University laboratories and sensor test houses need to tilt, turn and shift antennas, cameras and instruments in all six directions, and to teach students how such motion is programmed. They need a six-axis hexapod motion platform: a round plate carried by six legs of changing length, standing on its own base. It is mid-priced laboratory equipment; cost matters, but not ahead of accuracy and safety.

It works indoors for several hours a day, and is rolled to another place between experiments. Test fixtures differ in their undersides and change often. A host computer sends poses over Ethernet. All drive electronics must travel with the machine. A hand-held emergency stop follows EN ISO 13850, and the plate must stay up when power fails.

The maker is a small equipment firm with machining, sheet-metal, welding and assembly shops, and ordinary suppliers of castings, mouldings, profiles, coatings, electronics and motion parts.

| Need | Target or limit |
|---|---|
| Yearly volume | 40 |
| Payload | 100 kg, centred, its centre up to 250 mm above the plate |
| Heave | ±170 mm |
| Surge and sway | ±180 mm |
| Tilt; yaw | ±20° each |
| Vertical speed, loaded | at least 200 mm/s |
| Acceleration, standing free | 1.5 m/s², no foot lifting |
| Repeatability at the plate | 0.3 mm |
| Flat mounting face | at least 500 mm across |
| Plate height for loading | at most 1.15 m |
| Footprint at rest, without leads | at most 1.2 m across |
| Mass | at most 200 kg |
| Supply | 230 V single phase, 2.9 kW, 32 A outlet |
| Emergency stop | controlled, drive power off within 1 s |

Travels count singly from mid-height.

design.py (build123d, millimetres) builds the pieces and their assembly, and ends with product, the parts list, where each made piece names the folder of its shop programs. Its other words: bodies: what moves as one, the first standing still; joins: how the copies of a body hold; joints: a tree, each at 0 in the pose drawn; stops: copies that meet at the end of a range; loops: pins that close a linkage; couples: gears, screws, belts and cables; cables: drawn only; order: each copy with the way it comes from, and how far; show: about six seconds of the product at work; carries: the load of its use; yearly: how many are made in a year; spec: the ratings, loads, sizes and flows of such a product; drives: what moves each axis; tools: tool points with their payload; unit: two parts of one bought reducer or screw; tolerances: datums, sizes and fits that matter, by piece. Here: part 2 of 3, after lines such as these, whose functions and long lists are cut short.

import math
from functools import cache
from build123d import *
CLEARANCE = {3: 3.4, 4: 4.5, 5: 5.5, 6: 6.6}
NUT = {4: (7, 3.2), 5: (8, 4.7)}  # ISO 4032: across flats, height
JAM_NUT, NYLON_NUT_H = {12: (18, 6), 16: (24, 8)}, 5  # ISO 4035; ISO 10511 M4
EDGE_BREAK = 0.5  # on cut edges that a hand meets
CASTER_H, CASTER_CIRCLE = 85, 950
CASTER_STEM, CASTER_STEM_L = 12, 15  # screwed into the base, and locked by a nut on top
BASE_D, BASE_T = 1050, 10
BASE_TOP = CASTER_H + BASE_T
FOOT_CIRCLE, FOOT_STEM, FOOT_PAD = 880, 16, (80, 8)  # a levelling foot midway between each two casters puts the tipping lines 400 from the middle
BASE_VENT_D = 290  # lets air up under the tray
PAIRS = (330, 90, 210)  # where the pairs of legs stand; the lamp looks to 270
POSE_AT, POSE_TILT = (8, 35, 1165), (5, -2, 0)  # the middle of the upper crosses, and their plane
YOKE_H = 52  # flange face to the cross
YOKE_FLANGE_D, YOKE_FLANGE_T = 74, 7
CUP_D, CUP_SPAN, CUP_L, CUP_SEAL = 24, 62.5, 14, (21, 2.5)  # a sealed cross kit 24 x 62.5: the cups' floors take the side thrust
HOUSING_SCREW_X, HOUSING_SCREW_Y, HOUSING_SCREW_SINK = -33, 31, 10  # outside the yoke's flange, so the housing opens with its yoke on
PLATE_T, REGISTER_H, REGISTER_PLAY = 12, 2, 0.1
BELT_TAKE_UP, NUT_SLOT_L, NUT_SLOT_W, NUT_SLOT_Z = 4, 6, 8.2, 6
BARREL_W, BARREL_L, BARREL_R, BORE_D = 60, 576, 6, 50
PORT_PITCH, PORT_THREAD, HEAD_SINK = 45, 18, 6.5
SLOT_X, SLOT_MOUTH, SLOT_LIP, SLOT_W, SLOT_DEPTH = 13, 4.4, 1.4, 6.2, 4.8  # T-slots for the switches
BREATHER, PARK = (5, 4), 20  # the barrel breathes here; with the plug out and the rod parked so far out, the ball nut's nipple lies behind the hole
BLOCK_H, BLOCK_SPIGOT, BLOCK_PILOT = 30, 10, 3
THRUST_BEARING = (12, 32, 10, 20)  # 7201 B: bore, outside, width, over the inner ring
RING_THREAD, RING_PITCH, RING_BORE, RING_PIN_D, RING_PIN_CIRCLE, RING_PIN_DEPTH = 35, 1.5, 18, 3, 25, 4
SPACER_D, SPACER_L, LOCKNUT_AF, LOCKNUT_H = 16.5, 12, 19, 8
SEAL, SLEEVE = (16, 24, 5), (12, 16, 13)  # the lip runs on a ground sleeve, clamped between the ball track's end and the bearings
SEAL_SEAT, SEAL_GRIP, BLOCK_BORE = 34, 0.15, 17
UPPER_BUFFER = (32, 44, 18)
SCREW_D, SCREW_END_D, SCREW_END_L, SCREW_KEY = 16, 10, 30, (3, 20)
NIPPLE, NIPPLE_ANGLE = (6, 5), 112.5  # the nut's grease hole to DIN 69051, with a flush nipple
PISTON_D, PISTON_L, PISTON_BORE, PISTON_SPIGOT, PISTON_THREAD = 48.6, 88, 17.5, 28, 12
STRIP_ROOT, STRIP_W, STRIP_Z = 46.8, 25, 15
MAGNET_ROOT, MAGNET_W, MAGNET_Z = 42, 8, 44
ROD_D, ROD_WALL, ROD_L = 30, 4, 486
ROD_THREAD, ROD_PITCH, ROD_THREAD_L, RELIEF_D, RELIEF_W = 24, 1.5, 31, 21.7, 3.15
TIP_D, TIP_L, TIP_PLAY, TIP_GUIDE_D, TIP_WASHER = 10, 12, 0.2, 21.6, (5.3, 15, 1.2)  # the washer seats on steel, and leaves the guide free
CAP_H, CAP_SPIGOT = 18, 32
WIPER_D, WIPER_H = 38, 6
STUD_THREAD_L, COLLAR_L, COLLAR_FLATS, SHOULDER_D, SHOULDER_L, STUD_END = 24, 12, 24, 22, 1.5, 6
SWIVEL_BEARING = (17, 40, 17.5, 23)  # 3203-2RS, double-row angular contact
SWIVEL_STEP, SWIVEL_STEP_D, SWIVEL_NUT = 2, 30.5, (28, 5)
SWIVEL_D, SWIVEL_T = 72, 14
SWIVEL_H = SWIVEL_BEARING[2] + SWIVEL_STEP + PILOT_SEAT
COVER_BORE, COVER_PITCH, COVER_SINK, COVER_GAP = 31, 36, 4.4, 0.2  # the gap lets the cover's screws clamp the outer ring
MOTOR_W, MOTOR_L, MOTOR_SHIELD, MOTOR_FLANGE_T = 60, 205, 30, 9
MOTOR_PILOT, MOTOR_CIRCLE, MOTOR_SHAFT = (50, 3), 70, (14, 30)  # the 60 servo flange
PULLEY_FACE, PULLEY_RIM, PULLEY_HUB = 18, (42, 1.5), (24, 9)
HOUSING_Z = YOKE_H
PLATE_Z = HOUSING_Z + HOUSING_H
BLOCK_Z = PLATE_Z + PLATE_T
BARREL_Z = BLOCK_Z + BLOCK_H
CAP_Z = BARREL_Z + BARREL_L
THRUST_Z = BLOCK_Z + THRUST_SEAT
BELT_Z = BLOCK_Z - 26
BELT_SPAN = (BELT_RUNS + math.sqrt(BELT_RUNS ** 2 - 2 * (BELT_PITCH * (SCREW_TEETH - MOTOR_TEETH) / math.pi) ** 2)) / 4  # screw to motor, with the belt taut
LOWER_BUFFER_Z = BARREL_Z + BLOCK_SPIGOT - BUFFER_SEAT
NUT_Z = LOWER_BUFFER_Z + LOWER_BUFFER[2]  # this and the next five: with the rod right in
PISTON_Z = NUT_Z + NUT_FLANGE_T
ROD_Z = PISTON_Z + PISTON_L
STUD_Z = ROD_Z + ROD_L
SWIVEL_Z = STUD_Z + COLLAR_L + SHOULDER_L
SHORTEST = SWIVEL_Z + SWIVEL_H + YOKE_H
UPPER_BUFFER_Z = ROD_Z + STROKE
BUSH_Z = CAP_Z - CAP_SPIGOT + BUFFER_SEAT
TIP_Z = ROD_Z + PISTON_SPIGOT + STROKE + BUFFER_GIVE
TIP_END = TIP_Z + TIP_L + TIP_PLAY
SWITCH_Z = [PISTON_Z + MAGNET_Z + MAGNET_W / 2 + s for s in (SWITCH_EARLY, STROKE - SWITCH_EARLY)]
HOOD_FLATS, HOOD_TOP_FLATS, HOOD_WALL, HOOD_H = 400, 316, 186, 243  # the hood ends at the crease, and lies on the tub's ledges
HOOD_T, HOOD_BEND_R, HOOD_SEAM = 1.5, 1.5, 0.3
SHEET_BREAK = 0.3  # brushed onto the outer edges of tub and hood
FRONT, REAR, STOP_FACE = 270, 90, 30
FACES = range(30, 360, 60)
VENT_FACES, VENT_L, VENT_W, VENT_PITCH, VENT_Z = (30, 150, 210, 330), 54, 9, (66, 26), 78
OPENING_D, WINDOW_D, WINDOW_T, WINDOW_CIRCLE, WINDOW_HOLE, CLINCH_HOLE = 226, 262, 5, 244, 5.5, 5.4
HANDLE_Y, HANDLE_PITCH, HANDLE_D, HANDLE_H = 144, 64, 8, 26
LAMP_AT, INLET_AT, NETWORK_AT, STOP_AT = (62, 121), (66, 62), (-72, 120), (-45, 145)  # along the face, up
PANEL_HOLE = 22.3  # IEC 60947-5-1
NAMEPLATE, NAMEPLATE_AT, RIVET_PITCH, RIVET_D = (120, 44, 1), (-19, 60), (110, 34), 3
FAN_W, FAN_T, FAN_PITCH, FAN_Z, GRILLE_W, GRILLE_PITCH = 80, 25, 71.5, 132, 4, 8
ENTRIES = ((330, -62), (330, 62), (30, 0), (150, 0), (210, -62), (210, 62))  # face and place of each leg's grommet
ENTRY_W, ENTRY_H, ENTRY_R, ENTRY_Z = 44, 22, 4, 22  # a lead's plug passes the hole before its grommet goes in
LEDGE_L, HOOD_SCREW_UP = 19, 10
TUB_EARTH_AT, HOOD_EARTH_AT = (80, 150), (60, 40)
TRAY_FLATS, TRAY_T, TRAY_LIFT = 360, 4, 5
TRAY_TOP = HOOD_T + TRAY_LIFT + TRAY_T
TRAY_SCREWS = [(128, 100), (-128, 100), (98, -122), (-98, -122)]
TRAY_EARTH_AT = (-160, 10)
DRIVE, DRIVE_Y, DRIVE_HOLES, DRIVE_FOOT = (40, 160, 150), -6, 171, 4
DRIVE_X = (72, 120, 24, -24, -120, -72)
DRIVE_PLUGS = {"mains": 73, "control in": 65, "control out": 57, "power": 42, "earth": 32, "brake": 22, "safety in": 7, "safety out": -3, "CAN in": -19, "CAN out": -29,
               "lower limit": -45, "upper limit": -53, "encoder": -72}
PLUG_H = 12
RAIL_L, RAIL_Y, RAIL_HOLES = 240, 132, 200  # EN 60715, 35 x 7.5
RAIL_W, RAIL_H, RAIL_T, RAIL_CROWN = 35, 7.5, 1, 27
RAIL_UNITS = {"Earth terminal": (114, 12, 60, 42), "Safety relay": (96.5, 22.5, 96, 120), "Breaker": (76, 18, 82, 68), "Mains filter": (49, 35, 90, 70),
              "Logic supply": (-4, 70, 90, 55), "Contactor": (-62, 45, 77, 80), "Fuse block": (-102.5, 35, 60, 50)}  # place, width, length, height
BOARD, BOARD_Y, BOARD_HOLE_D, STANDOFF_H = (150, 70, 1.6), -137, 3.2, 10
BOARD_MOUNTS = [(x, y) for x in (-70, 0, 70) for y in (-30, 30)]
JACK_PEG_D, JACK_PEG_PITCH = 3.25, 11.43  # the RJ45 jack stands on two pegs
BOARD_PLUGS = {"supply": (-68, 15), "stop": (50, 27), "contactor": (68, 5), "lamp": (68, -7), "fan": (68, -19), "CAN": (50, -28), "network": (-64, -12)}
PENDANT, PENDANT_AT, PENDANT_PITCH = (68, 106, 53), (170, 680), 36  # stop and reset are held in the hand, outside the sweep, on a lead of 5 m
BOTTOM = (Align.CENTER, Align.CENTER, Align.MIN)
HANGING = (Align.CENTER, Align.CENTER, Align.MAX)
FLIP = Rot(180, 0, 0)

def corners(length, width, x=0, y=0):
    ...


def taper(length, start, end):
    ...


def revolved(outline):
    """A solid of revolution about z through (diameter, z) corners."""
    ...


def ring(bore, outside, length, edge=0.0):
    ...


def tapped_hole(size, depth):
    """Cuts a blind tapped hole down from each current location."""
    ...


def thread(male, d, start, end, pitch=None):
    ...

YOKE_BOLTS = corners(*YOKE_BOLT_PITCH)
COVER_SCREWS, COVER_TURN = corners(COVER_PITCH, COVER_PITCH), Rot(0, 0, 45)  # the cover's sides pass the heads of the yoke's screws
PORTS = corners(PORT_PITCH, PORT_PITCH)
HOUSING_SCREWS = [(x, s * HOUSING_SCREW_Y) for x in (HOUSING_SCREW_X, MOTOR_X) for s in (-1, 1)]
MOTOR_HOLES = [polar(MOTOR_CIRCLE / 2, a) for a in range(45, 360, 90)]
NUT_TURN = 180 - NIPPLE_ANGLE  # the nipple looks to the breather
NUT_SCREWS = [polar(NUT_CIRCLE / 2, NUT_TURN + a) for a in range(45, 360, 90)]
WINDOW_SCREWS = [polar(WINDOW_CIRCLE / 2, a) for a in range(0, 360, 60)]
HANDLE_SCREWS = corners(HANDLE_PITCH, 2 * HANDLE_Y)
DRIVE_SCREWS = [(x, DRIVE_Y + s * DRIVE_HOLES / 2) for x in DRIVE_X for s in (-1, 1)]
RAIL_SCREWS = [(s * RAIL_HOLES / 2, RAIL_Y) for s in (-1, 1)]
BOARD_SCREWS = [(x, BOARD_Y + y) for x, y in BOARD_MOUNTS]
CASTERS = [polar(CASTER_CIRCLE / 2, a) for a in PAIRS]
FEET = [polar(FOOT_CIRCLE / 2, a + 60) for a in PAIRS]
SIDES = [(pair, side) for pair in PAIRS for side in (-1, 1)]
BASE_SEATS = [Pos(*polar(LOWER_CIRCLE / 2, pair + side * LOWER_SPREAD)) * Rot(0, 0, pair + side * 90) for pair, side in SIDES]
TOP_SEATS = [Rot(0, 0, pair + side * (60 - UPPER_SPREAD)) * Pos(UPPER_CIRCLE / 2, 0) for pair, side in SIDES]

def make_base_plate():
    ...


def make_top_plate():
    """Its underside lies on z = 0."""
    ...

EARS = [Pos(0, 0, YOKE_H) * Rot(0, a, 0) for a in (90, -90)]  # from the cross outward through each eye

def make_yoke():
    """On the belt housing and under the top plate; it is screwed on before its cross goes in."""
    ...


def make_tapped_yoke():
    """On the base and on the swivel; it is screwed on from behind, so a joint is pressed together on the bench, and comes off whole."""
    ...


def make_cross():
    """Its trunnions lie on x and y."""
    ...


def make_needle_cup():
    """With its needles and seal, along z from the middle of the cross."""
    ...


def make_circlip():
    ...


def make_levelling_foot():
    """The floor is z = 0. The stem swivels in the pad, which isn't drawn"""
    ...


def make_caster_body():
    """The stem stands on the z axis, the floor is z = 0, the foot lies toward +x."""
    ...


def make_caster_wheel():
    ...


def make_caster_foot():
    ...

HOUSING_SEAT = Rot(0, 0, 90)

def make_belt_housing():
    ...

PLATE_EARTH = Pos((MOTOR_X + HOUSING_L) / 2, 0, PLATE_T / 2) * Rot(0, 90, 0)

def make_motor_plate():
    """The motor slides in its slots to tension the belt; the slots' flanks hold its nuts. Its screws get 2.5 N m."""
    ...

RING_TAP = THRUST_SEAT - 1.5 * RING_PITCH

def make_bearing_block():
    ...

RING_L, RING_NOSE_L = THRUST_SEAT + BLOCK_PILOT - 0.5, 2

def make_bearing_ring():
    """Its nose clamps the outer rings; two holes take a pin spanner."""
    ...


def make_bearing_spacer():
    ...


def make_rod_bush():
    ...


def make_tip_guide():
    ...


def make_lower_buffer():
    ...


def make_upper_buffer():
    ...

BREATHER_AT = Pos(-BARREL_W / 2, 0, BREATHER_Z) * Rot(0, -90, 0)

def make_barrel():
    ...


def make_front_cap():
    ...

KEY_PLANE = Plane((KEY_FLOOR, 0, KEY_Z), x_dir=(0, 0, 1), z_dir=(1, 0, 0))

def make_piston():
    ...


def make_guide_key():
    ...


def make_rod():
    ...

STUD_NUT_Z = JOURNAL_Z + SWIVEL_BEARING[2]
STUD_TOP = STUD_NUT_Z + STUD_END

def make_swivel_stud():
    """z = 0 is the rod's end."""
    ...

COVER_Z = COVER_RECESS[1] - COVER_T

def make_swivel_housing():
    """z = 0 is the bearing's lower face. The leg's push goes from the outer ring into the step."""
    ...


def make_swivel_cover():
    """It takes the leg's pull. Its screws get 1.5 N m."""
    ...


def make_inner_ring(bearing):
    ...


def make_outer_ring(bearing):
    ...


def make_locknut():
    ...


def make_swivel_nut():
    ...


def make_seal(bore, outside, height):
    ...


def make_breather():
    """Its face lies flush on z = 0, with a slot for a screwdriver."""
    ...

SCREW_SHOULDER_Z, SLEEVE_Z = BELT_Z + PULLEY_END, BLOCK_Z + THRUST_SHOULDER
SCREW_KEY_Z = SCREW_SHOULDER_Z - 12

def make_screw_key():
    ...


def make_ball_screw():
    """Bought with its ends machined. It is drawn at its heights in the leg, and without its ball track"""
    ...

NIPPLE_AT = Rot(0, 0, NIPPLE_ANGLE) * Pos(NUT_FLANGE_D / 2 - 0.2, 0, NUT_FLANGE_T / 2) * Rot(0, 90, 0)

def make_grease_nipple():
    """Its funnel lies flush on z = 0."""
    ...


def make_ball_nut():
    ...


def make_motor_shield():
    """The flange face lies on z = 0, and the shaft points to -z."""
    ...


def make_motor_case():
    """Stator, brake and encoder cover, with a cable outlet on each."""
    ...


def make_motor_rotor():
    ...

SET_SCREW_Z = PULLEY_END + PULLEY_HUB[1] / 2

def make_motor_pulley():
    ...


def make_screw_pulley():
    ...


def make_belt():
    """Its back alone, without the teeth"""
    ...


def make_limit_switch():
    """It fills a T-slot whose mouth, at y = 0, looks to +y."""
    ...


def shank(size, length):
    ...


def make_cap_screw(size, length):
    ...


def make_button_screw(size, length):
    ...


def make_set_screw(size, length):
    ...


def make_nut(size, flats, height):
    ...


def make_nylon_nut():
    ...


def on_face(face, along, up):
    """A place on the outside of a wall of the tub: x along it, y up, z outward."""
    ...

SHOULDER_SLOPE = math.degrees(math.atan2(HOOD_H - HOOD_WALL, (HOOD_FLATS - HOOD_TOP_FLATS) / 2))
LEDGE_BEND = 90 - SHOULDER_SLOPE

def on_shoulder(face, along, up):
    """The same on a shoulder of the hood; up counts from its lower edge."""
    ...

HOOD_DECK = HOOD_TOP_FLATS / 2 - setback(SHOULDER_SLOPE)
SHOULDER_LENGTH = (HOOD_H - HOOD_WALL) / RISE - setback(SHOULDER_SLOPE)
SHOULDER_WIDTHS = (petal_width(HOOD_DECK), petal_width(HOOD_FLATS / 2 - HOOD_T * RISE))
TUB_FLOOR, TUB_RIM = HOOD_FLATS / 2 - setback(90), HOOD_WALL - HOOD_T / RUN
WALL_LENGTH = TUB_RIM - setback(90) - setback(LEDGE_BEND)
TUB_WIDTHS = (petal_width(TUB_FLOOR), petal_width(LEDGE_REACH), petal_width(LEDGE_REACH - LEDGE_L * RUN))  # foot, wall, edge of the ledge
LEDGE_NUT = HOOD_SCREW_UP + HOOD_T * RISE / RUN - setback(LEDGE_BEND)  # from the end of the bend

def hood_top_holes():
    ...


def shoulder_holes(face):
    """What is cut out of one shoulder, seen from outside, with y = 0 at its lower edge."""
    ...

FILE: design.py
def tub_floor_holes():
    with BuildSketch() as sketch:
        Circle(BASE_VENT_D / 2)
        with Locations(*TRAY_SCREWS):
            Circle(CLEARANCE[6] / 2)
    return sketch.sketch


def air_slots(face, wider=0):
    """The vents of a side wall or the fan's grille in the rear one."""
    with BuildSketch() as sketch:
        if face == REAR:
            for y in range(-4 * GRILLE_PITCH, 5 * GRILLE_PITCH, GRILLE_PITCH):
                with Locations((0, FAN_Z + y)):
                    SlotOverall(round(2 * math.sqrt((FAN_W / 2 - 2) ** 2 - y ** 2)) + wider, GRILLE_W + wider)
        else:
            with Locations((0, VENT_Z)):
                with GridLocations(*VENT_PITCH, 3, 3):
                    SlotOverall(VENT_L + wider, VENT_W + wider)
    return sketch.sketch


def wall_holes(face):
    """What is cut out of one wall, seen from outside, with y = 0 on the base."""
    with BuildSketch() as sketch:
        if face in (*VENT_FACES, REAR):
            add(air_slots(face))
        for along in [along for wall, along in ENTRIES if wall == face]:
            with Locations((along, ENTRY_Z)):
                RectangleRounded(ENTRY_W, ENTRY_H, ENTRY_R)
        if face == FRONT:
            with Locations(LAMP_AT, INLET_AT, NETWORK_AT):
                Circle(PANEL_HOLE / 2)
            with Locations(*corners(*RIVET_PITCH, *NAMEPLATE_AT)):
                Circle(RIVET_D / 2 + 0.05)
        if face == STOP_FACE:
            with Locations(STOP_AT):
                Circle(PANEL_HOLE / 2)
        if face == REAR:
            with Locations(*corners(FAN_PITCH, FAN_PITCH, 0, FAN_Z)):
                Circle(CLEARANCE[4] / 2)
            with Locations(TUB_EARTH_AT):
                Circle(CLEARANCE[4] / 2)
    return sketch.sketch


def bend(at, radius, thickness, angle, width):
    """A bend in sheet, and the place where the sheet goes on. It starts along x, at a place on its hollow side, and turns to -z."""
    with BuildPart() as part:
        with BuildSketch(Plane.YZ) as section:
            Rectangle(width, thickness, align=(Align.CENTER, Align.MIN))
            chamfer(section.vertices().group_by(Axis.Y)[-1], SHEET_BREAK)
        revolve(axis=Axis((0, 0, -radius), (0, 1, 0)), revolution_arc=angle)
    return at * part.part, at * Pos(0, 0, -radius) * Rot(0, angle, 0) * Pos(0, 0, radius)


def flap(length, start, end, free_end=True):
    """Flat sheet that goes on along x from a bend. The cut edges of its outer face are broken, and a free end's inner edge too."""
    with BuildPart() as part:
        with BuildSketch():
            Polygon(*taper(length, start, end), align=None)
        extrude(amount=HOOD_T)
        _, sides, tip = part.edges().filter_by(Plane.XY).group_by(Axis.X)
        chamfer(sides.group_by(Axis.Z)[-1] + (tip if free_end else []), SHEET_BREAK)
    return part.part


def make_hood():
    """One blank: the top and six shoulders. It lifts off the tub with nothing on it but an earth lead."""
    knee, shoulder = bend(Pos(HOOD_DECK, 0, HOOD_H - HOOD_T), HOOD_BEND_R, HOOD_T, SHOULDER_SLOPE, SHOULDER_WIDTHS[0])
    with BuildPart() as part:
        with BuildSketch(Plane.XY.offset(HOOD_H - HOOD_T)):
            RegularPolygon(HOOD_DECK, 6, major_radius=False)
            add(hood_top_holes(), mode=Mode.SUBTRACT)
        extrude(amount=HOOD_T)
        add([Rot(0, 0, face) * knee for face in FACES])
        with Locations(*[Rot(0, 0, face) * shoulder for face in FACES]):
            add(flap(SHOULDER_LENGTH, *SHOULDER_WIDTHS))
        for face in FACES:
            extrude(on_shoulder(face, 0, 0) * shoulder_holes(face), amount=2 * HOOD_T, both=True, mode=Mode.SUBTRACT)
    return part.part


def tub_petal():
    """Wall and ledge of the side that looks to +x."""
    foot, wide, edge = TUB_WIDTHS
    lower, wall = bend(Pos(TUB_FLOOR, 0, HOOD_T) * FLIP, HOOD_BEND_R, HOOD_T, 90, foot)
    upper, ledge = bend(wall * Pos(WALL_LENGTH, 0), HOOD_BEND_R, HOOD_T, LEDGE_BEND, wide)
    with BuildPart() as part:
        add([lower, wall * flap(WALL_LENGTH, wide, wide, free_end=False), upper, ledge * flap(LEDGE_L, wide, edge)])
        with Locations(ledge * Pos(LEDGE_NUT, 0, HOOD_T)):
            Hole(CLINCH_HOLE / 2, HOOD_T)
    return part.part


def make_tub():
    """One blank: the floor and six walls, each with a ledge that slopes like the hood, and so centres it."""
    petal = tub_petal()
    with BuildPart() as part:
        with BuildSketch():
            RegularPolygon(TUB_FLOOR, 6, major_radius=False)
            add(tub_floor_holes(), mode=Mode.SUBTRACT)
        extrude(amount=HOOD_T)
        chamfer(part.edges().filter_by(GeomType.CIRCLE).group_by(SortBy.RADIUS)[-1], SHEET_BREAK)  # the vent in the floor
        add([Rot(0, 0, face) * petal for face in FACES])
        for face in FACES:
            extrude(on_face(face, 0, 0) * wall_holes(face), amount=2 * HOOD_T, both=True, mode=Mode.SUBTRACT)
        for face in (*VENT_FACES, REAR):  # fingers reach the slots, so their edges are broken too
            extrude(on_face(face, 0, 0) * Pos(0, 0, SHEET_BREAK) * air_slots(face, 4 * SHEET_BREAK), amount=-2 * SHEET_BREAK, taper=45, mode=Mode.SUBTRACT)
    return part.part


STANDOFF_THREAD = 3


def tray_deck():
    with BuildSketch() as sketch:
        RegularPolygon(TRAY_FLATS / 2, 6, major_radius=False)
        fillet(sketch.vertices(), 10)
        with Locations(*TRAY_SCREWS):
            Circle(CLEARANCE[6] / 2, mode=Mode.SUBTRACT)
        with Locations((0, DRIVE_Y)):  # air rises between the drives
            with GridLocations(abs(DRIVE_X[1] - DRIVE_X[0]), 0, 5, 1):
                SlotOverall(140, 10, rotation=90, mode=Mode.SUBTRACT)
    return sketch.sketch


def make_tray():
    """Its underside lies on z = 0."""
    with BuildPart() as part:
        extrude(tray_deck(), amount=TRAY_T)
        chamfer(part.edges().filter_by(Plane.XY).filter_by(lambda edge: not edge.is_closed), EDGE_BREAK)  # outline and slots
        with Locations(*DRIVE_SCREWS, *RAIL_SCREWS, TRAY_EARTH_AT):
            Hole(4 / 2)
        with Locations(*BOARD_SCREWS):
            Hole(STANDOFF_THREAD / 2)
    return part.part


def make_window():
    with BuildPart() as part:
        Cylinder(WINDOW_D / 2, WINDOW_T, align=BOTTOM)
        with Locations(*WINDOW_SCREWS):
            Hole(WINDOW_HOLE / 2)
    return part.part


def make_nameplate():
    with BuildPart() as part:
        with BuildSketch():
            RectangleRounded(*NAMEPLATE[:2], 2)
            with Locations(*corners(*RIVET_PITCH)):
                Circle(RIVET_D / 2 + 0.05, mode=Mode.SUBTRACT)
        extrude(amount=NAMEPLATE[2])
    return part.part


def make_controller_board():
    with BuildPart() as part:
        Box(*BOARD, align=BOTTOM)
        with Locations(*BOARD_MOUNTS):
            Hole(BOARD_HOLE_D / 2)
        with Locations(BOARD_PLUGS["network"]):
            with GridLocations(0, JACK_PEG_PITCH, 1, 2):
                Hole(JACK_PEG_D / 2)
    return part.part


# ================================================================ bought parts of the control box
def make_handle():
    half, top = HANDLE_PITCH / 2, HANDLE_H - HANDLE_D / 2
    with BuildPart() as part:
        with BuildLine(Plane.XZ):
            FilletPolyline((-half, 0), (-half, top), (half, top), (half, 0), radius=9)
        with BuildSketch(Plane((-half, 0, 0))):
            Circle(HANDLE_D / 2)
        sweep()
        with Locations(*[Pos(x, 0) * FLIP for x in (-half, half)]):
            tapped_hole(4, 8)
    return part.part


PANEL_BARREL, PANEL_NUT = 22, (28, 5)
PANEL_DEPTH = {"Lamp": 40, "Mains inlet": 26, "Network socket": 34, "Stop socket": 26}


def make_panel_part(name, front):
    """A 22 mm panel part: its barrel goes through the wall, toward -z, and takes a ring nut."""
    return revolved([(0, -PANEL_DEPTH[name]), (20, -PANEL_DEPTH[name]), (20, -14), (PANEL_BARREL, -13), (PANEL_BARREL, 0), *front, (0, front[-1][1])])


def make_lamp():
    return make_panel_part("Lamp", [(29, 0), (29, 4), (26, 6), (25, 10), (20, 13), (10, 14)])


INLET_H, PLUG_L, NETWORK_H = 12, 38, 8


def round_socket(name, mouth):
    with BuildPart() as part:
        add(make_panel_part(name, [(30, 0), (30, 3), (22, 3), (22, INLET_H)]))
        with Locations((0, 0, INLET_H)):
            Cylinder(mouth / 2, 8, align=HANGING, mode=Mode.SUBTRACT)
    return part.part


def round_plug(mouth, tail):
    """z = 0 is the socket's mouth; its coupling ring screws onto the socket."""
    return revolved([(0, -8), (mouth, -8), (mouth, 0), (22, 0), (22, -7), (27, -7), (27, 8), (21, 9), (21, 24), (tail + 2, 28), (tail, PLUG_L), (0, PLUG_L)])


def make_mains_inlet():
    return round_socket("Mains inlet", 16)


def make_mains_plug():
    return round_plug(16, 15)


def make_stop_socket():
    """Its mouth differs from the inlet's, so neither plug fits the other."""
    return round_socket("Stop socket", 14)


def make_stop_plug():
    return round_plug(14, 11)


BUTTON_SINK, GLAND_L = 13, 20
BUTTONS = [Pos(0, s * PENDANT_PITCH / 2, PENDANT[2]) for s in (1, -1)]


def make_pendant():
    """It lies on its back on z = 0, with its cable gland toward -y."""
    width, length, height = PENDANT
    with BuildPart() as part:
        with BuildSketch():
            RectangleRounded(width, length, 8)
        extrude(amount=height)
        fillet(part.edges().group_by(Axis.Z)[-1], 3)
        with Locations(Pos(0, -length / 2, height / 2) * Rot(90, 0, 0)):
            add(revolved([(0, 0), (20, 0), (20, GLAND_L - 4), (12, GLAND_L), (0, GLAND_L)]))
        with Locations(*BUTTONS):
            Cylinder(PANEL_BARREL / 2, BUTTON_SINK, align=HANGING, mode=Mode.SUBTRACT)
    return part.part


def push_button(*head):
    return revolved([(0, -BUTTON_SINK), (PANEL_BARREL, -BUTTON_SINK), (PANEL_BARREL, 0), (29, 0), (29, 8), *head, (0, head[-1][1])])


def make_stop_button():
    return push_button((20, 9), (20, 16), (40, 18), (40, 24), (32, 28), (16, 30))


def make_reset_button():
    return push_button((22, 9), (22, 11))


def rj45():
    """The plug's nose to IEC 60603-7, with the catch of its latch."""
    width, height, length = 11.7, 8.2, 14
    with BuildPart() as part:
        Box(width, height, length, align=HANGING)
        with BuildSketch(Plane.YZ):
            Polygon((-height / 2, -9), (-height / 2, -4), (-height / 2 - 0.6, -4), align=None)
        extrude(amount=3, both=True)
    return part.part


def make_network_socket():
    with BuildPart() as part:
        add(make_panel_part("Network socket", [(29, 0), (29, 3), (24, 4), (24, NETWORK_H)]))
        with Locations((0, 0, NETWORK_H)):
            add(rj45(), mode=Mode.SUBTRACT)
    return part.part


def make_network_plug():
    with BuildPart() as part:
        add(rj45())
        with BuildSketch():
            RectangleRounded(14, 11, 2)
        with BuildSketch(Plane.XY.offset(20)):
            RectangleRounded(8, 8, 2)
        loft()
    return part.part


def make_fan():
    with BuildPart() as part:
        with BuildSketch():
            RectangleRounded(FAN_W, FAN_W, 4)
            Circle(FAN_W / 2 - 2, mode=Mode.SUBTRACT)
            with GridLocations(FAN_PITCH, FAN_PITCH, 2, 2):
                Circle(CLEARANCE[4] / 2, mode=Mode.SUBTRACT)
        extrude(amount=FAN_T)
        with Locations((0, 0, 2)):
            Cylinder(16, FAN_T - 2, align=BOTTOM)
        with Locations((0, 0, FAN_T)):
            for angle in (0, 90):
                Box(FAN_W - 2, 4, 2, align=HANGING, rotation=(0, 0, angle))
        with Locations((0, 0, FAN_T / 2 - 1)):
            with PolarLocations(25, 7):
                Box(22, 20, 1.2, rotation=(40, 0, 0))
    return part.part


LEADS = {"power": (7, -15.5), "encoder": (6, -7), "brake": (4, 0), "earth": (3, 5.5), "lower limit": (2.8, 10.5), "upper limit": (2.8, 15.5)}  # diameter, place in the grommet
GROMMET_T = 8


def make_grommet():
    """It is pushed into its hole from outside, and grips six leads in a row. It is sold slit to each hole, for leads with plugs on"""
    with BuildPart() as part:
        for lip, start, length in ((3, 0, GROMMET_T / 2), (0, 0, -HOOD_T), (0.8, -HOOD_T, HOOD_T - GROMMET_T / 2)):
            with BuildSketch(Plane.XY.offset(start)):
                RectangleRounded(ENTRY_W + 2 * lip, ENTRY_H + 2 * lip, ENTRY_R + lip)
            extrude(amount=length)
        for d, along in LEADS.values():
            with Locations((along, 0)):
                Hole(d / 2)
    return part.part


def make_servo_drive():
    """It lies on its back: heat sink below, keyed plugs on top."""
    width, length, height = DRIVE
    with BuildPart() as part:
        Box(width, length, height, align=BOTTOM)
        Box(width - 12, DRIVE_HOLES + 11, DRIVE_FOOT, align=BOTTOM)
        with Locations(*[(0, s * DRIVE_HOLES / 2) for s in (-1, 1)]):
            Hole(CLEARANCE[4] / 2)
        with Locations(*[(width / 2, y, DRIVE_FOOT) for y in range(-70, 71, 14)]):
            Box(20, 9, 90, align=BOTTOM, mode=Mode.SUBTRACT)
        for first, last in (("mains", "control out"), ("power", "brake"), ("safety in", "safety out"), ("CAN in", "CAN out"), ("lower limit", "upper limit"), ("encoder", "encoder")):
            b, a = DRIVE_PLUGS[first], DRIVE_PLUGS[last]
            with Locations((0, (a + b) / 2, height)):
                Box(20, b - a + 14, PLUG_H, align=BOTTOM)
    return part.part


def make_rail():
    with BuildPart() as part:
        with BuildSketch(Plane.YZ):
            Rectangle(RAIL_CROWN, RAIL_H, align=(Align.CENTER, Align.MIN))
            with Locations((0, RAIL_H)):
                Rectangle(RAIL_W, RAIL_T, align=(Align.CENTER, Align.MAX))
                Rectangle(RAIL_CROWN - 2 * RAIL_T, RAIL_H - RAIL_T, align=(Align.CENTER, Align.MAX), mode=Mode.SUBTRACT)
        extrude(amount=RAIL_L / 2, both=True)
        with Locations(*[(s * RAIL_HOLES / 2, 0) for s in (-1, 1)]):
            Hole(CLEARANCE[4] / 2)
    return part.part


TERMINAL_DROP, TERMINAL_IN = 16, 9  # a rail unit's terminals lie on a step at each end


def make_rail_unit(name):
    """z = 0 is the rail's top; two sprung claws snap under its flanges."""
    _, width, length, height = RAIL_UNITS[name]
    with BuildPart() as part:
        with BuildSketch(Plane.YZ):
            with Locations((0, -3)):
                Rectangle(length, height - TERMINAL_DROP + 3, align=(Align.CENTER, Align.MIN))
                Rectangle(length - 4 * TERMINAL_IN, height + 3, align=(Align.CENTER, Align.MIN))
            Rectangle(RAIL_W, RAIL_T, align=(Align.CENTER, Align.MAX), mode=Mode.SUBTRACT)
            Polygon((RAIL_W / 2 - 0.6, -RAIL_T), (RAIL_W / 2 + 0.4, -3), (-RAIL_W / 2 - 0.4, -3), (0.6 - RAIL_W / 2, -RAIL_T), align=None, mode=Mode.SUBTRACT)
        extrude(amount=width / 2, both=True)
        if name == "Breaker":
            with Locations((0, 4, height)):
                Box(width - 6, 7, 9, align=BOTTOM)
    return part.part


def make_standoff():
    with BuildPart() as part:
        with BuildSketch():
            RegularPolygon(5.5 / 2, 6, major_radius=False)
        extrude(amount=STANDOFF_H)
        add(revolved([*shank(STANDOFF_THREAD, 5), (0, 0)]))
        with Locations((0, 0, STANDOFF_H)):
            tapped_hole(STANDOFF_THREAD, 6)
    return part.part


def make_clinch_nut():
    return revolved([(4, -0.9), (CLINCH_HOLE, -0.9), (CLINCH_HOLE, 0), (7.9, 0), (7.9, 2), (4, 2)])


def make_rivet():
    grip, head = HOOD_T + NAMEPLATE[2], 1.75 * RIVET_D
    dome = [(head, 0), (0.85 * head, 0.8), (0.5 * head, 1.5), (0, 1.8)]
    return revolved([*[(d, -grip - z) for d, z in dome[::-1]], (RIVET_D, -grip), (RIVET_D, 0), *dome])


LUG_L, LUG_T = 16, 0.8


def make_earth_lug():
    with BuildPart() as part:
        with BuildSketch():
            Circle(4.5)
            Rectangle(LUG_L, 5, align=(Align.MIN, Align.CENTER))
            Circle(4.3 / 2, mode=Mode.SUBTRACT)
        extrude(amount=LUG_T)
        with Locations((LUG_L, 0, 0)):
            Box(8, 5, 4.5, align=(Align.MAX, Align.CENTER, Align.MIN))
    return part.part


# ================================================================ where everything stands
PLATFORM = Pos(*POSE_AT) * Rot(*POSE_TILT) * Pos(0, 0, YOKE_H)
BOX = Pos(0, 0, BASE_TOP)


def axes(place):
    plane = Plane(place)
    return plane.x_dir, plane.y_dir, plane.z_dir


def spot(place, x=0, y=0, z=0):
    return (place * Pos(x, y, z)).position


class Leg:
    """The frames of one leg. Its own has z along the leg and x toward the motor."""

    def __init__(self, k):
        self.number, self.side = k + 1, SIDES[k][1]
        self.base_yoke, self.top_yoke = BOX * BASE_SEATS[k], PLATFORM * TOP_SEATS[k] * FLIP
        self.foot, self.head = [(yoke * Pos(0, 0, YOKE_H)).position for yoke in (self.base_yoke, self.top_yoke)]
        self.along = (self.head - self.foot).normalized()
        self.out = (self.head - self.foot).length - SHORTEST
        self.base_pin, self.top_pin = axes(self.base_yoke)[0], axes(self.top_yoke)[0]
        self.leg_pin, self.rod_pin = [self.along.cross(pin).normalized() for pin in (self.base_pin, self.top_pin)]
        self.frame = Plane(self.foot, self.leg_pin.cross(self.along), self.along).location
        self.slide = self.frame * Pos(0, 0, self.out)
        self.swivel = Plane(self.foot, self.rod_pin, self.along).location * Pos(0, 0, self.out + SWIVEL_Z)
        self.leg_yoke = self.frame * Pos(0, 0, HOUSING_Z) * HOUSING_SEAT * FLIP
        self.rod_yoke = self.swivel * Pos(0, 0, SWIVEL_H)
        self.lower_cross = Plane(self.foot, self.leg_pin, self.leg_pin.cross(self.base_pin)).location
        self.upper_cross = Plane(self.head, self.rod_pin, self.rod_pin.cross(self.top_pin)).location
        self.motor = self.frame * Pos(BELT_SPAN, 0, BLOCK_Z)
        self.motor_pulley = self.frame * Pos(BELT_SPAN, 0, BELT_Z)
        self.screw_pulley = self.frame * Pos(0, 0, BELT_Z) * FLIP
        self.switches = [self.frame * Pos(s * SLOT_X, self.side * BARREL_W / 2, z) * Rot(0, 0, 90 - self.side * 90) for s, z in zip((1, -1), SWITCH_Z)]


LEGS = [Leg(k) for k in range(6)]
YOKES = [leg.leg_yoke for leg in LEGS] + [leg.top_yoke for leg in LEGS]
TAPPED_YOKES = [leg.base_yoke for leg in LEGS] + [leg.rod_yoke for leg in LEGS]
CROSSES = [leg.lower_cross for leg in LEGS] + [leg.upper_cross for leg in LEGS]
CASTER_PLACES = [Pos(*at) * Rot(0, 0, pair) for at, pair in zip(CASTERS, PAIRS)]
FOOT_PLACES = [Pos(*at) * Rot(0, 0, pair + 60) for at, pair in zip(FEET, PAIRS)]
DECK = BOX * Pos(0, 0, TRAY_TOP)
DRIVES = [DECK * Pos(x, DRIVE_Y) for x in DRIVE_X]
ON_RAIL = {name: DECK * Pos(unit[0], RAIL_Y, RAIL_H) for name, unit in RAIL_UNITS.items()}
CONTROLLER = DECK * Pos(0, BOARD_Y, STANDOFF_H)
GROMMETS = [BOX * on_face(face, along, ENTRY_Z) for face, along in ENTRIES]
HOOD_SCREWS = [BOX * on_shoulder(face, 0, HOOD_SCREW_UP) for face in FACES]
PANEL = {"Lamp": BOX * on_face(FRONT, *LAMP_AT), "Mains inlet": BOX * on_face(FRONT, *INLET_AT),
         "Network socket": BOX * on_face(FRONT, *NETWORK_AT), "Stop socket": BOX * on_face(STOP_FACE, *STOP_AT)}
PENDANT_PLACE = Pos(*PENDANT_AT) * Rot(0, 0, 90)
INSIDE = Pos(0, 0, -HOOD_T) * FLIP
FAN = BOX * on_face(REAR, 0, FAN_Z) * INSIDE
LEG_EARTH = Pos(0, 0, PLATE_Z) * PLATE_EARTH
TRAY_EARTH, TUB_EARTH = DECK * Pos(*TRAY_EARTH_AT) * Rot(0, 0, 90), BOX * on_face(REAR, *TUB_EARTH_AT) * INSIDE * Rot(0, 0, 90)
HOOD_EARTH = BOX * on_shoulder(REAR, *HOOD_EARTH_AT) * INSIDE


def each(piece, frames, *places):
    """A copy at each of the places in each of the frames."""
    return [frame * place * piece for frame in frames for place in places or [Pos()]]


def pattern(points, z, turn=Pos()):
    return [Pos(x, y, z) * turn for x, y in points]


if __name__ == "__main__":
    barrels, slides, swivels, motors = [[getattr(leg, role) for leg in LEGS] for role in ("frame", "slide", "swivel", "motor")]
    thrust_pair = [Pos(0, 0, THRUST_Z + k * THRUST_BEARING[2]) for k in (0, 1)]
    set_screw = Pos(0, 0, SET_SCREW_Z) * Rot(0, -90, 0)
    nut, cover = Pos(0, 0, NUT_Z) * Rot(0, 0, NUT_TURN), Pos(0, 0, COVER_Z) * COVER_TURN
    assembly = Compound(children=[
        Pos(0, 0, CASTER_H) * make_base_plate(),  # Base plate-1
        *each(make_caster_body(), CASTER_PLACES),  # Caster body
        *each(make_caster_wheel(), CASTER_PLACES, Pos(-35, 12, 29) * Rot(90, 0, 0)),  # Caster wheel
        *each(make_caster_foot(), CASTER_PLACES, Pos(14, 0, 0)),  # Caster foot
        *each(make_nut(CASTER_STEM, *JAM_NUT[CASTER_STEM]), [BOX], *pattern(CASTERS, 0)),  # Caster nut
        *each(make_levelling_foot(), FOOT_PLACES),  # Levelling foot
        *each(make_nut(FOOT_STEM, *JAM_NUT[FOOT_STEM]), [BOX], *pattern(FEET, 0)),  # Foot nut
        PLATFORM * make_top_plate(),  # Top plate-1
        *each(make_yoke(), YOKES),  # Yoke
        *each(make_cap_screw(6, 16), YOKES, *pattern(YOKE_BOLTS, YOKE_FLANGE_T)),  # Yoke screw
        *each(make_tapped_yoke(), TAPPED_YOKES),  # Tapped yoke
        *each(make_cap_screw(6, 16), TAPPED_YOKES[:6], *pattern(YOKE_BOLTS, -BASE_T, FLIP)),  # Base screw
        *each(make_cap_screw(6, 20), TAPPED_YOKES[6:], *pattern(YOKE_BOLTS, -SWIVEL_T, FLIP)),  # Swivel screw
        *each(make_cross(), CROSSES),  # Cross
        *each(make_needle_cup(), YOKES + TAPPED_YOKES, *EARS),  # Needle cup
        *each(make_circlip(), YOKES + TAPPED_YOKES, *[ear * Pos(0, 0, CUP_SPAN / 2) for ear in EARS]),  # Circlip
        *each(make_belt_housing(), barrels, Pos(0, 0, HOUSING_Z)),  # Belt housing
        *each(make_cap_screw(5, 50), barrels, *pattern(HOUSING_SCREWS, HOUSING_Z + HOUSING_SCREW_SINK, FLIP)),  # Housing screw
        *each(make_motor_plate(), barrels, Pos(0, 0, PLATE_Z)),  # Motor plate
        *each(make_earth_lug(), barrels, LEG_EARTH),  # Earth lug
        *each(make_button_screw(4, 6), barrels, LEG_EARTH * Pos(0, 0, LUG_T)),  # Leg earth screw
        *each(make_cap_screw(6, 50), barrels, *pattern(PORTS, PLATE_Z + HEAD_SINK, FLIP)),  # Barrel screw
        *each(make_bearing_block(), barrels, Pos(0, 0, BLOCK_Z)),  # Bearing block
        *each(make_inner_ring(THRUST_BEARING), barrels, *thrust_pair),  # Screw bearing inner
        *each(make_outer_ring(THRUST_BEARING), barrels, *thrust_pair),  # Screw bearing outer
        *each(make_bearing_ring(), barrels, Pos(0, 0, THRUST_Z - RING_L)),  # Bearing ring
        *each(make_bearing_spacer(), barrels, Pos(0, 0, THRUST_Z - SPACER_L)),  # Bearing spacer
        *each(make_locknut(), barrels, Pos(0, 0, THRUST_Z - SPACER_L - LOCKNUT_H)),  # Screw locknut
        *each(make_seal(*SEAL), barrels, Pos(0, 0, BLOCK_Z + SEAL_SEAT - SEAL[2])),  # Lip seal
        *each(ring(*SLEEVE, 0.3), barrels, Pos(0, 0, SLEEVE_Z)),  # Seal sleeve
        *each(make_lower_buffer(), barrels, Pos(0, 0, LOWER_BUFFER_Z)),  # Lower buffer
        *each(make_barrel(), barrels, Pos(0, 0, BARREL_Z)),  # Barrel
        *each(make_breather(), barrels, Pos(0, 0, BARREL_Z) * BREATHER_AT),  # Breather
        *each(make_limit_switch(), [place for leg in LEGS for place in leg.switches]),  # Limit switch
        *each(make_front_cap(), barrels, Pos(0, 0, CAP_Z)),  # Front cap
        *each(make_cap_screw(6, 25), barrels, *pattern(PORTS, CAP_Z + CAP_H - HEAD_SINK)),  # Cap screw
        *each(make_rod_bush(), barrels, Pos(0, 0, BUSH_Z)),  # Rod bush
        *each(make_upper_buffer(), barrels, Pos(0, 0, UPPER_BUFFER_Z + UPPER_BUFFER[2]) * FLIP),  # Upper buffer
        *each(make_seal(ROD_D, WIPER_D, WIPER_H), barrels, Pos(0, 0, CAP_Z + CAP_H - WIPER_H)),  # Wiper
        *each(make_ball_screw(), barrels),  # Ball screw
        *each(make_screw_key(), barrels, Pos(0, 0, SCREW_KEY_Z)),  # Pulley key
        *each(make_tip_guide(), barrels, Pos(0, 0, TIP_Z)),  # Tip guide
        *each(ring(*TIP_WASHER), barrels, Pos(0, 0, TIP_END)),  # Tip washer
        *each(make_cap_screw(5, 12), barrels, Pos(0, 0, TIP_END + TIP_WASHER[2])),  # Tip screw
        *each(make_ball_nut(), slides, nut),  # Ball nut
        *each(make_grease_nipple(), slides, nut * NIPPLE_AT),  # Grease nipple

        *each(make_cap_screw(5, 20), slides, *pattern(NUT_SCREWS, NUT_Z, FLIP)),  # Piston screw
        *each(make_piston(), slides, Pos(0, 0, PISTON_Z)),  # Piston
        *each(ring(STRIP_ROOT, BORE_D - 0.2, STRIP_W), slides, Pos(0, 0, PISTON_Z + STRIP_Z)),  # Guide band
        *each(ring(MAGNET_ROOT, PISTON_D, MAGNET_W), slides, Pos(0, 0, PISTON_Z + MAGNET_Z)),  # Magnet band
        *each(make_guide_key(), slides, Pos(0, 0, PISTON_Z) * KEY_PLANE.location),  # Guide key
        *each(make_rod(), slides, Pos(0, 0, ROD_Z)),  # Rod
        *each(make_swivel_stud(), slides, Pos(0, 0, STUD_Z)),  # Swivel stud
        *each(make_swivel_nut(), slides, Pos(0, 0, STUD_Z + STUD_NUT_Z)),  # Swivel locknut
        *each(make_inner_ring(SWIVEL_BEARING), swivels),  # Swivel bearing inner
        *each(make_outer_ring(SWIVEL_BEARING), swivels),  # Swivel bearing outer
        *each(make_swivel_housing(), swivels),  # Swivel housing
        *each(make_swivel_cover(), swivels, cover),  # Swivel cover
        *each(make_cap_screw(4, 16), swivels, *[cover * place for place in pattern(COVER_SCREWS, COVER_SINK, FLIP)]),  # Cover screw
        *each(make_motor_shield(), motors),  # Motor end shield
        *each(make_motor_case(), motors),  # Motor case
        *each(make_motor_rotor(), motors),  # Motor rotor
        *each(make_cap_screw(5, 20), motors, *pattern(MOTOR_HOLES, MOTOR_FLANGE_T)),  # Motor screw
        *each(make_nut(5, *NUT[5]), motors, *pattern(MOTOR_HOLES, NUT_SLOT_Z - PLATE_T - NUT[5][1])),  # Motor nut
        *each(make_motor_pulley(), [leg.motor_pulley for leg in LEGS]),  # Motor pulley
        *each(make_screw_pulley(), [leg.screw_pulley for leg in LEGS]),  # Screw pulley
        *each(make_set_screw(4, 6), [leg.motor_pulley * set_screw * Pos(0, 0, MOTOR_SHAFT[0] / 2 + 6) for leg in LEGS]),  # Set screw
        *each(make_set_screw(4, 6), [leg.screw_pulley * set_screw * Pos(0, 0, SCREW_END_D / 2 + 6) for leg in LEGS]),  # Set screw
        *each(make_belt(), barrels, Pos(0, 0, BELT_Z)),  # Belt
        BOX * make_tub(),  # Tub-1
        *each(ring(6.4, 16, TRAY_LIFT), [BOX], *pattern(TRAY_SCREWS, HOOD_T)),  # Tray spacer
        DECK * Pos(0, 0, -TRAY_T) * make_tray(),  # Tray-1
        *each(make_cap_screw(6, 20), [DECK], *pattern(TRAY_SCREWS, 0)),  # Tray screw
        *each(make_servo_drive(), DRIVES),  # Servo drive
        *each(make_cap_screw(4, 8), [DECK], *pattern(DRIVE_SCREWS, DRIVE_FOOT)),  # Drive screw
        DECK * Pos(0, RAIL_Y) * make_rail(),  # Rail-1
        *each(make_button_screw(4, 6), [DECK], *pattern(RAIL_SCREWS, RAIL_T)),  # Rail screw
        ON_RAIL["Breaker"] * make_rail_unit("Breaker"),  # Breaker-1
        ON_RAIL["Mains filter"] * make_rail_unit("Mains filter"),  # Mains filter-1
        ON_RAIL["Logic supply"] * make_rail_unit("Logic supply"),  # Logic supply-1
        ON_RAIL["Contactor"] * make_rail_unit("Contactor"),  # Contactor-1
        ON_RAIL["Safety relay"] * make_rail_unit("Safety relay"),  # Safety relay-1
        ON_RAIL["Fuse block"] * make_rail_unit("Fuse block"),  # Fuse block-1
        ON_RAIL["Earth terminal"] * make_rail_unit("Earth terminal"),  # Earth terminal-1
        *each(make_standoff(), [DECK], *pattern(BOARD_SCREWS, 0)),  # Standoff
        CONTROLLER * make_controller_board(),  # Controller board-1
        *each(make_cap_screw(3, 6), [CONTROLLER], *pattern(BOARD_MOUNTS, BOARD[2])),  # Board screw
        *each(make_earth_lug(), [TRAY_EARTH, TUB_EARTH, HOOD_EARTH]),  # Earth lug
        TRAY_EARTH * Pos(0, 0, LUG_T) * make_button_screw(4, 6),  # Tray earth screw-1
        *each(make_button_screw(4, 10), [TUB_EARTH, HOOD_EARTH], Pos(0, 0, -HOOD_T) * FLIP),  # Hood earth screw
        *each(make_nylon_nut(), [TUB_EARTH, HOOD_EARTH], Pos(0, 0, LUG_T)),  # Earth nut
        BOX * make_hood(),  # Hood-1
        *each(make_button_screw(4, 8), HOOD_SCREWS),  # Hood screw
        *each(make_grommet(), GROMMETS),  # Grommet
        *each(make_clinch_nut(), [BOX], *pattern(WINDOW_SCREWS, HOOD_H - HOOD_T, FLIP)),  # Clinch nut
        *each(make_clinch_nut(), HOOD_SCREWS, Pos(0, 0, -2 * HOOD_T) * FLIP),  # Clinch nut
        BOX * Pos(0, 0, HOOD_H) * make_window(),  # Window-1
        *each(make_button_screw(4, 10), [BOX], *pattern(WINDOW_SCREWS, HOOD_H + WINDOW_T)),  # Window screw with nylon patch
        *each(make_handle(), [BOX], *pattern([(0, HANDLE_Y), (0, -HANDLE_Y)], HOOD_H)),  # Handle
        *each(make_button_screw(4, 8), [BOX], *pattern(HANDLE_SCREWS, HOOD_H - HOOD_T, FLIP)),  # Handle screw
        BOX * on_face(FRONT, *NAMEPLATE_AT) * make_nameplate(),  # Nameplate-1
        *each(make_rivet(), [BOX * on_face(FRONT, *NAMEPLATE_AT)], *pattern(corners(*RIVET_PITCH), NAMEPLATE[2])),  # Rivet
        PANEL["Lamp"] * make_lamp(),  # Lamp-1
        PANEL["Mains inlet"] * make_mains_inlet(),  # Mains inlet-1
        PANEL["Network socket"] * make_network_socket(),  # Network socket-1
        PANEL["Stop socket"] * make_stop_socket(),  # Stop socket-1
        *each(make_nut(PANEL_BARREL, *PANEL_NUT), PANEL.values(), Pos(0, 0, -HOOD_T) * FLIP),  # Panel nut
        PANEL["Mains inlet"] * Pos(0, 0, INLET_H) * make_mains_plug(),  # Mains plug-1
        PANEL["Network socket"] * Pos(0, 0, NETWORK_H) * make_network_plug(),  # Network plug-1
        PANEL["Stop socket"] * Pos(0, 0, INLET_H) * make_stop_plug(),  # Stop plug-1
        PENDANT_PLACE * make_pendant(),  # Pendant-1
        PENDANT_PLACE * BUTTONS[0] * make_stop_button(),  # Stop button-1
        PENDANT_PLACE * BUTTONS[1] * make_reset_button(),  # Reset button-1
        FAN * make_fan(),  # Fan-1
        *each(make_button_screw(4, 35), [FAN], *pattern(corners(FAN_PITCH, FAN_PITCH), -HOOD_T, FLIP)),  # Fan screw
        *each(make_nylon_nut(), [FAN], *pattern(corners(FAN_PITCH, FAN_PITCH), FAN_T)),  # Fan nut
    ])

# ================================================================ the product
def copies(piece, k, count=1):
    """The names of the k-th set of so many copies, counted from 1."""
    return [f"{piece}-{(k - 1) * count + i + 1}" for i in range(count)]


def of_leg(k, *pieces):
    return [name for piece in pieces for name in copies(piece, k, PER_LEG.get(piece, 1))]


def cups_of(k, tapped):
    """The cups and the circlips in one yoke of the k-th joint."""
    return [copies(piece, k + 12 * tapped, 2) for piece in ("Needle cup", "Circlip")]


def yoke_name(k, tapped):
    return f"Tapped yoke-{k}" if tapped else f"Yoke-{k}"


def yoke_set(k, tapped=False):
    cups, clips = cups_of(k, tapped)
    return [yoke_name(k, tapped), *cups, *clips, *([] if tapped else copies("Yoke screw", k, 4))]


def put(names, way, travel):
    return {"put": [names] if isinstance(names, str) else names, "from": list(way), "travel": travel}


def made(name, material, finish, threads=()):
    return {name: {"folder": name.lower().replace(" ", "_"), "material": material, "finish": finish, **({"threads": threads} if threads else {})}}


def bought(name, sold_as, finish, material=None, grams=None, threads=None):
    entry = {"bought": sold_as, "finish": finish, "material": material, "grams": grams, "threads": threads}
    return {name: {key: value for key, value in entry.items() if value}}


PER_LEG = {"Housing screw": 4, "Barrel screw": 4, "Cap screw": 4, "Piston screw": 4, "Motor screw": 4, "Motor nut": 4, "Limit switch": 2,
           "Screw bearing inner": 2, "Screw bearing outer": 2, "Base screw": 4, "Swivel screw": 4, "Cover screw": 4}
UP, DOWN = (0, 0, 1), (0, 0, -1)
BLACK, BLACKENED, ANODISED, ALUMINIUM = "black paint", "blackened steel", "#2a2a2d anodised", "aluminium 6061-T6"
MOTOR = "AC servo motor, 60 flange, 230 V 600 W 1.91 N m 3000 rpm, peak 6.69 N m, top speed 6000 rpm, with 24 V brake 1.9 N m and batteryless 17-bit multi-turn absolute encoder"
BALL_SCREW = "ball screw SFU1605, 16 x 5, C7, preloaded by oversize balls, without axial play, ends machined"
CASTER = "levelling caster GD-60S, 280 kg, stem M12 x 15"
THRUST = "angular contact bearing 7201 B, 12 x 32 x 10, 40 degrees, C0 3.8 kN, matched pair"
SWIVEL = "double-row angular contact bearing 3203-2RS, 17 x 40 x 17.5, C0 8.8 kN"
STOP_PENDANT = "hand-held stop pendant with cable gland: emergency stop button with two break contacts, and reset button, 24 V"
PANEL_THREAD = [thread(True, PANEL_BARREL, (0, 0, 0), (0, 0, -13), 1)]
SOCKET_THREADS, PLUG_THREAD = [*PANEL_THREAD, thread(True, PANEL_BARREL, (0, 0, 3), (0, 0, INLET_H), 1)], [thread(False, PANEL_BARREL, (0, 0, -7), (0, 0, 0), 1)]


def pulley_thread(bore):
    return [thread(False, 4, (-PULLEY_HUB[0] / 2, 0, SET_SCREW_Z), (-bore / 2, 0, SET_SCREW_Z))]


PIECES = {
    **made("Base plate", "mild steel S235", BLACK),
    **made("Top plate", ALUMINIUM, "aluminium"),
    **made("Yoke", "steel C45", BLACKENED),
    **made("Tapped yoke", "steel C45", BLACKENED),
    **made("Belt housing", ALUMINIUM, ANODISED),
    **made("Motor plate", ALUMINIUM, ANODISED),
    **made("Bearing block", ALUMINIUM, ANODISED, [thread(False, RING_THREAD, (0, 0, -BLOCK_PILOT), (0, 0, RING_TAP), RING_PITCH)]),
    **made("Bearing ring", "steel C45", BLACKENED, [thread(True, RING_THREAD, (0, 0, 0), (0, 0, RING_L - RING_NOSE_L), RING_PITCH)]),
    **made("Bearing spacer", "steel C45", BLACKENED),
    **made("Lower buffer", "TPU", "#c08a30 plastic"),
    **made("Upper buffer", "TPU", "#c08a30 plastic"),
    **made("Barrel", "aluminium 6063-T6", "aluminium"),
    **made("Front cap", ALUMINIUM, ANODISED),
    **made("Rod bush", "phosphor bronze", "bronze"),
    **made("Tip guide", "acetal (POM)", "white plastic"),
    **made("Guide key", "acetal (POM)", "white plastic"),
    **made("Piston", ALUMINIUM, "aluminium", [thread(True, ROD_THREAD, (0, 0, PISTON_L + RELIEF_W), (0, 0, PISTON_L + PISTON_SPIGOT), ROD_PITCH)]),
    **made("Rod", "hardened shaft steel", "chrome", [thread(False, ROD_THREAD, (0, 0, a), (0, 0, b), ROD_PITCH) for a, b in ((0, ROD_THREAD_L), (ROD_L, ROD_L - ROD_THREAD_L))]),
    **made("Swivel stud", "steel C45", "zinc steel", [thread(True, ROD_THREAD, (0, 0, -RELIEF_W), (0, 0, -STUD_THREAD_L), ROD_PITCH),
                                                     thread(True, SWIVEL_BEARING[0], (0, 0, STUD_NUT_Z - 1), (0, 0, STUD_TOP), 1)]),
    **made("Swivel housing", ALUMINIUM, "aluminium"),
    **made("Swivel cover", ALUMINIUM, ANODISED),
    **made("Tub", "steel DC01", BLACK),
    **made("Hood", "steel DC01", BLACK),
    **made("Tray", "galvanised steel DX51D", "zinc steel"),
    **made("Window", "PC V0", "clear"),
    **made("Nameplate", "aluminium 5052-H32", "aluminium"),
    **made("Controller board", "FR4", "green plastic"),
    **bought("Caster body", CASTER, "#d8d0c0 paint", "aluminium", 480, [thread(True, CASTER_STEM, (0, 0, CASTER_H), (0, 0, CASTER_H + CASTER_STEM_L))]),
    **bought("Caster wheel", CASTER, "black plastic", "PA6", 60),
    **bought("Caster foot", CASTER, "#5a2218 plastic", "steel", 130),
    **bought("Levelling foot", "bolt-down levelling foot, pad 80 with two anchor holes, stem M16 x 80, 15 kN", BLACKENED, "steel", 480,
             [thread(True, FOOT_STEM, (0, 0, 28), (0, 0, BASE_TOP + JAM_NUT[FOOT_STEM][1] + 5))]),
    **bought("Cross", "hardened and ground cross of a universal joint kit 24 x 62.5", BLACKENED, "case-hardening steel 16MnCr5", 130),
    **bought("Needle cup", "needle bearing cup of a universal joint kit 24 x 62.5, with thrust floor and lip seal, greased for life", "steel", "bearing steel 100Cr6", 28),
    "Circlip": {"bought": "internal circlip DIN 472 24 x 1.2", "finish": BLACKENED, "material": "spring steel", "grams": 1.4, "flexible": True},
    **bought("Screw bearing inner", THRUST, "steel", "bearing steel 100Cr6", 13),
    **bought("Screw bearing outer", THRUST, "steel", "bearing steel 100Cr6", 23),
    **bought("Swivel bearing inner", SWIVEL, "steel", "bearing steel 100Cr6", 26),
    **bought("Swivel bearing outer", SWIVEL, "steel", "bearing steel 100Cr6", 70),
    **bought("Screw locknut", "hexagon bearing nut M12 x 1, 8 high, set with thread lock", BLACKENED, "steel", 12, [thread(False, THRUST_BEARING[0], (0, 0, 0), (0, 0, LOCKNUT_H), 1)]),
    **bought("Swivel locknut", "slotted nut KM3, M17 x 1, set with thread lock", "steel", "steel", 12, [thread(False, SWIVEL_BEARING[0], (0, 0, 0), (0, 0, SWIVEL_NUT[1]), 1)]),
    **bought("Lip seal", "radial shaft seal 16 x 24 x 5 NBR", "black rubber", "rubber NBR", 3),
    **bought("Seal sleeve", "hardened and ground inner ring IR 12 x 16 x 13", "steel", "bearing steel 100Cr6", 9),
    **bought("Wiper", "metal-cased rod wiper 30 x 38 x 6 NBR", "black rubber", "rubber NBR", 6),
    **bought("Breather", "sintered bronze breather plug M5 x 4, flush, slotted", "bronze", "sintered bronze", 0.5, [thread(True, BREATHER[0], (0, 0, 0), (0, 0, -BREATHER[1]))]),
    **bought("Ball screw", BALL_SCREW, "steel", "bearing steel 100Cr6", 850,
             [thread(True, THRUST_BEARING[0], (0, 0, SCREW_SHOULDER_Z), (0, 0, THRUST_Z - SPACER_L + 3), 1),
              thread(False, 5, (0, 0, TIP_END), (0, 0, TIP_END - PISTON_THREAD))]),
    **bought("Ball nut", BALL_SCREW, "steel", "bearing steel 100Cr6", 210, [thread(False, NIPPLE[0], *[(NIPPLE_AT * Pos(0, 0, z)).position for z in (0, -NIPPLE[1])])]),
    **bought("Grease nipple", "flush funnel grease nipple M6 x 5", "zinc steel", "steel", 1, [thread(True, NIPPLE[0], (0, 0, 0), (0, 0, -NIPPLE[1]))]),
    **bought("Pulley key", "parallel key DIN 6885 A 3 x 3 x 20", "steel", "steel C45", 1.4),
    **bought("Tip washer", "large washer ISO 7093 M5", "zinc steel", "steel", 1.5),
    "Guide band": {"bought": "PTFE-bronze guide band 25 x 1.5, cut to length", "finish": "#6b5535 plastic", "material": "PTFE", "grams": 17, "flexible": True},
    **bought("Magnet band", "rubber-bonded ferrite magnet band 8 x 3.3, cut to length", "black rubber", "rubber NBR", 13),
    **bought("Limit switch", "magnetic limit switch for T-slot, 24 V, with clamp screw and lead", "black plastic", "PA6", 4),
    **bought("Motor end shield", MOTOR, "aluminium", "aluminium", 260),
    **bought("Motor case", MOTOR, BLACK, "steel", 1500),
    **bought("Motor rotor", MOTOR, "steel", "steel", 480),
    **bought("Motor pulley", "timing pulley AT5, 24 teeth, for a belt 16 wide, flanged, bore 14 with keyway", "aluminium", "aluminium", 56, pulley_thread(MOTOR_SHAFT[0])),
    **bought("Screw pulley", "timing pulley AT5, 36 teeth, for a belt 16 wide, without flanges, bore 10 with keyway", "aluminium", "aluminium", 137, pulley_thread(SCREW_END_D)),
    **bought("Belt", "toothed belt 16 AT5/300, 5 mm pitch, polyurethane with steel cords", "black rubber", "TPU", 16),
    **bought("Servo drive", "AC servo drive 230 V 750 W, 5.5 A, 17 A peak, CANopen, with separate control supply input, safe torque off, 24 V brake output, alarm contact, brake resistor, limit inputs and plugs", "dark grey plastic", "PC-ABS V0", 1000),
    **bought("Rail", "DIN rail EN 60715 35 x 7.5 x 240", "zinc steel", "steel", 78),
    **bought("Breaker", "circuit breaker 1P+N C25, 230 V, with rail clip", "white plastic", "PA6 V0", 120),
    **bought("Mains filter", "EMC mains filter 250 V 30 A, with rail clip", "light grey plastic", "PA6 V0", 350),
    **bought("Logic supply", "power supply HDR-100-24, 230 V to 24 V 3.8 A, with rail clip", "dark grey plastic", "PC-ABS V0", 270),
    **bought("Contactor", "contactor 230 V 40 A, with mirror contact, coil 24 V 5.4 W, with rail clip", "light grey plastic", "PA6 V0", 530),
    **bought("Safety relay", "two-channel safety relay 24 V 3 W, monitored reset, instant and delayed contacts 6 A, with rail clip", "#e0c020 plastic", "PA6 V0", 220),
    **bought("Fuse block", "distribution block 250 V 40 A, six outlets with fuses T 8 A, neutral and earth, with rail clip", "light grey plastic", "PA6 V0", 130),
    **bought("Earth terminal", "earth terminal block 4 mm2, 6-way, with rail clip", "#7fa830 plastic", "PA6 V0", 40),
    **bought("Standoff", "hexagon standoff M3 x 10, male and female", "brass", "brass", 2,
             [thread(True, STANDOFF_THREAD, (0, 0, 0), (0, 0, -5)), thread(False, STANDOFF_THREAD, (0, 0, STANDOFF_H), (0, 0, STANDOFF_H - 6))]),
    **bought("Tray spacer", "steel spacer 6.4 x 16 x 5", "zinc steel", "steel", 7),
    **bought("Earth lug", "crimp ring terminal M4, 2.5 to 4 mm2", "steel", "copper", 1.5),
    **bought("Grommet", "split multi-cable entry grommet 44 x 22, six holes", "black rubber", "rubber EPDM", 10),
    **bought("Handle", "bow handle 8 x 64, M4", "chrome", "stainless steel 304", 36,
             [thread(False, 4, (s * HANDLE_PITCH / 2, 0, 0), (s * HANDLE_PITCH / 2, 0, 8)) for s in (-1, 1)]),
    **bought("Lamp", "green LED pilot lamp 22 mm, 24 V 0.5 W", "#20e060 plastic", "PC", 18, PANEL_THREAD),
    **bought("Pendant", STOP_PENDANT, "#e0c020 plastic", "PC", 170),
    **bought("Stop button", STOP_PENDANT, "red plastic", "PA6", 45),
    **bought("Reset button", STOP_PENDANT, "blue plastic", "PA6", 25),
    **bought("Stop socket", "keyed circular panel socket, 8 poles, 24 V 5 A", "black plastic", "PA6 V0", 20, SOCKET_THREADS),
    **bought("Stop plug", "keyed circular cable plug with cord grip, 8 poles, 24 V 5 A", "black plastic", "PA6 V0", 28, PLUG_THREAD),
    **bought("Mains inlet", "keyed circular mains inlet, 2 poles and earth, 250 V 30 A", "black plastic", "PA6 V0", 25, SOCKET_THREADS),
    **bought("Mains plug", "keyed circular cable plug with cord grip, 2 poles and earth, 250 V 30 A", "black plastic", "PA6 V0", 35, PLUG_THREAD),
    **bought("Network socket", "RJ45 panel socket 22 mm, feed-through", "black plastic", "PA6", 16, PANEL_THREAD),
    **bought("Network plug", "RJ45 plug with latch and boot", "#4f8f9a plastic", "PC", 4),
    **bought("Panel nut", "panel nut M22 x 1", "black plastic", "PA6", 2, [thread(False, PANEL_BARREL, (0, 0, 0), (0, 0, PANEL_NUT[1]), 1)]),
    **bought("Fan", "fan 80 x 80 x 25, 24 V 2.4 W", "black plastic", "PBT-GF30 V0", 80),
    **{name: {"bought": size, "finish": BLACKENED} for name, size in {
        "Yoke screw": "ISO4762 M6x16", "Base screw": "ISO4762 M6x16", "Swivel screw": "ISO4762 M6x20", "Cover screw": "ISO4762 M4x16", "Foot nut": "ISO4035 M16",
        "Housing screw": "ISO4762 M5x50", "Barrel screw": "ISO4762 M6x50", "Cap screw": "ISO4762 M6x25", "Tip screw": "ISO4762 M5x12",
        "Piston screw": "ISO4762 M5x20", "Motor screw": "ISO4762 M5x20", "Set screw": "ISO4026 M4x6", "Tray screw": "ISO4762 M6x20", "Drive screw": "ISO4762 M4x8",
        "Board screw": "ISO4762 M3x6", "Hood screw": "ISO7380 M4x8", "Fan screw": "ISO7380 M4x35"}.items()},
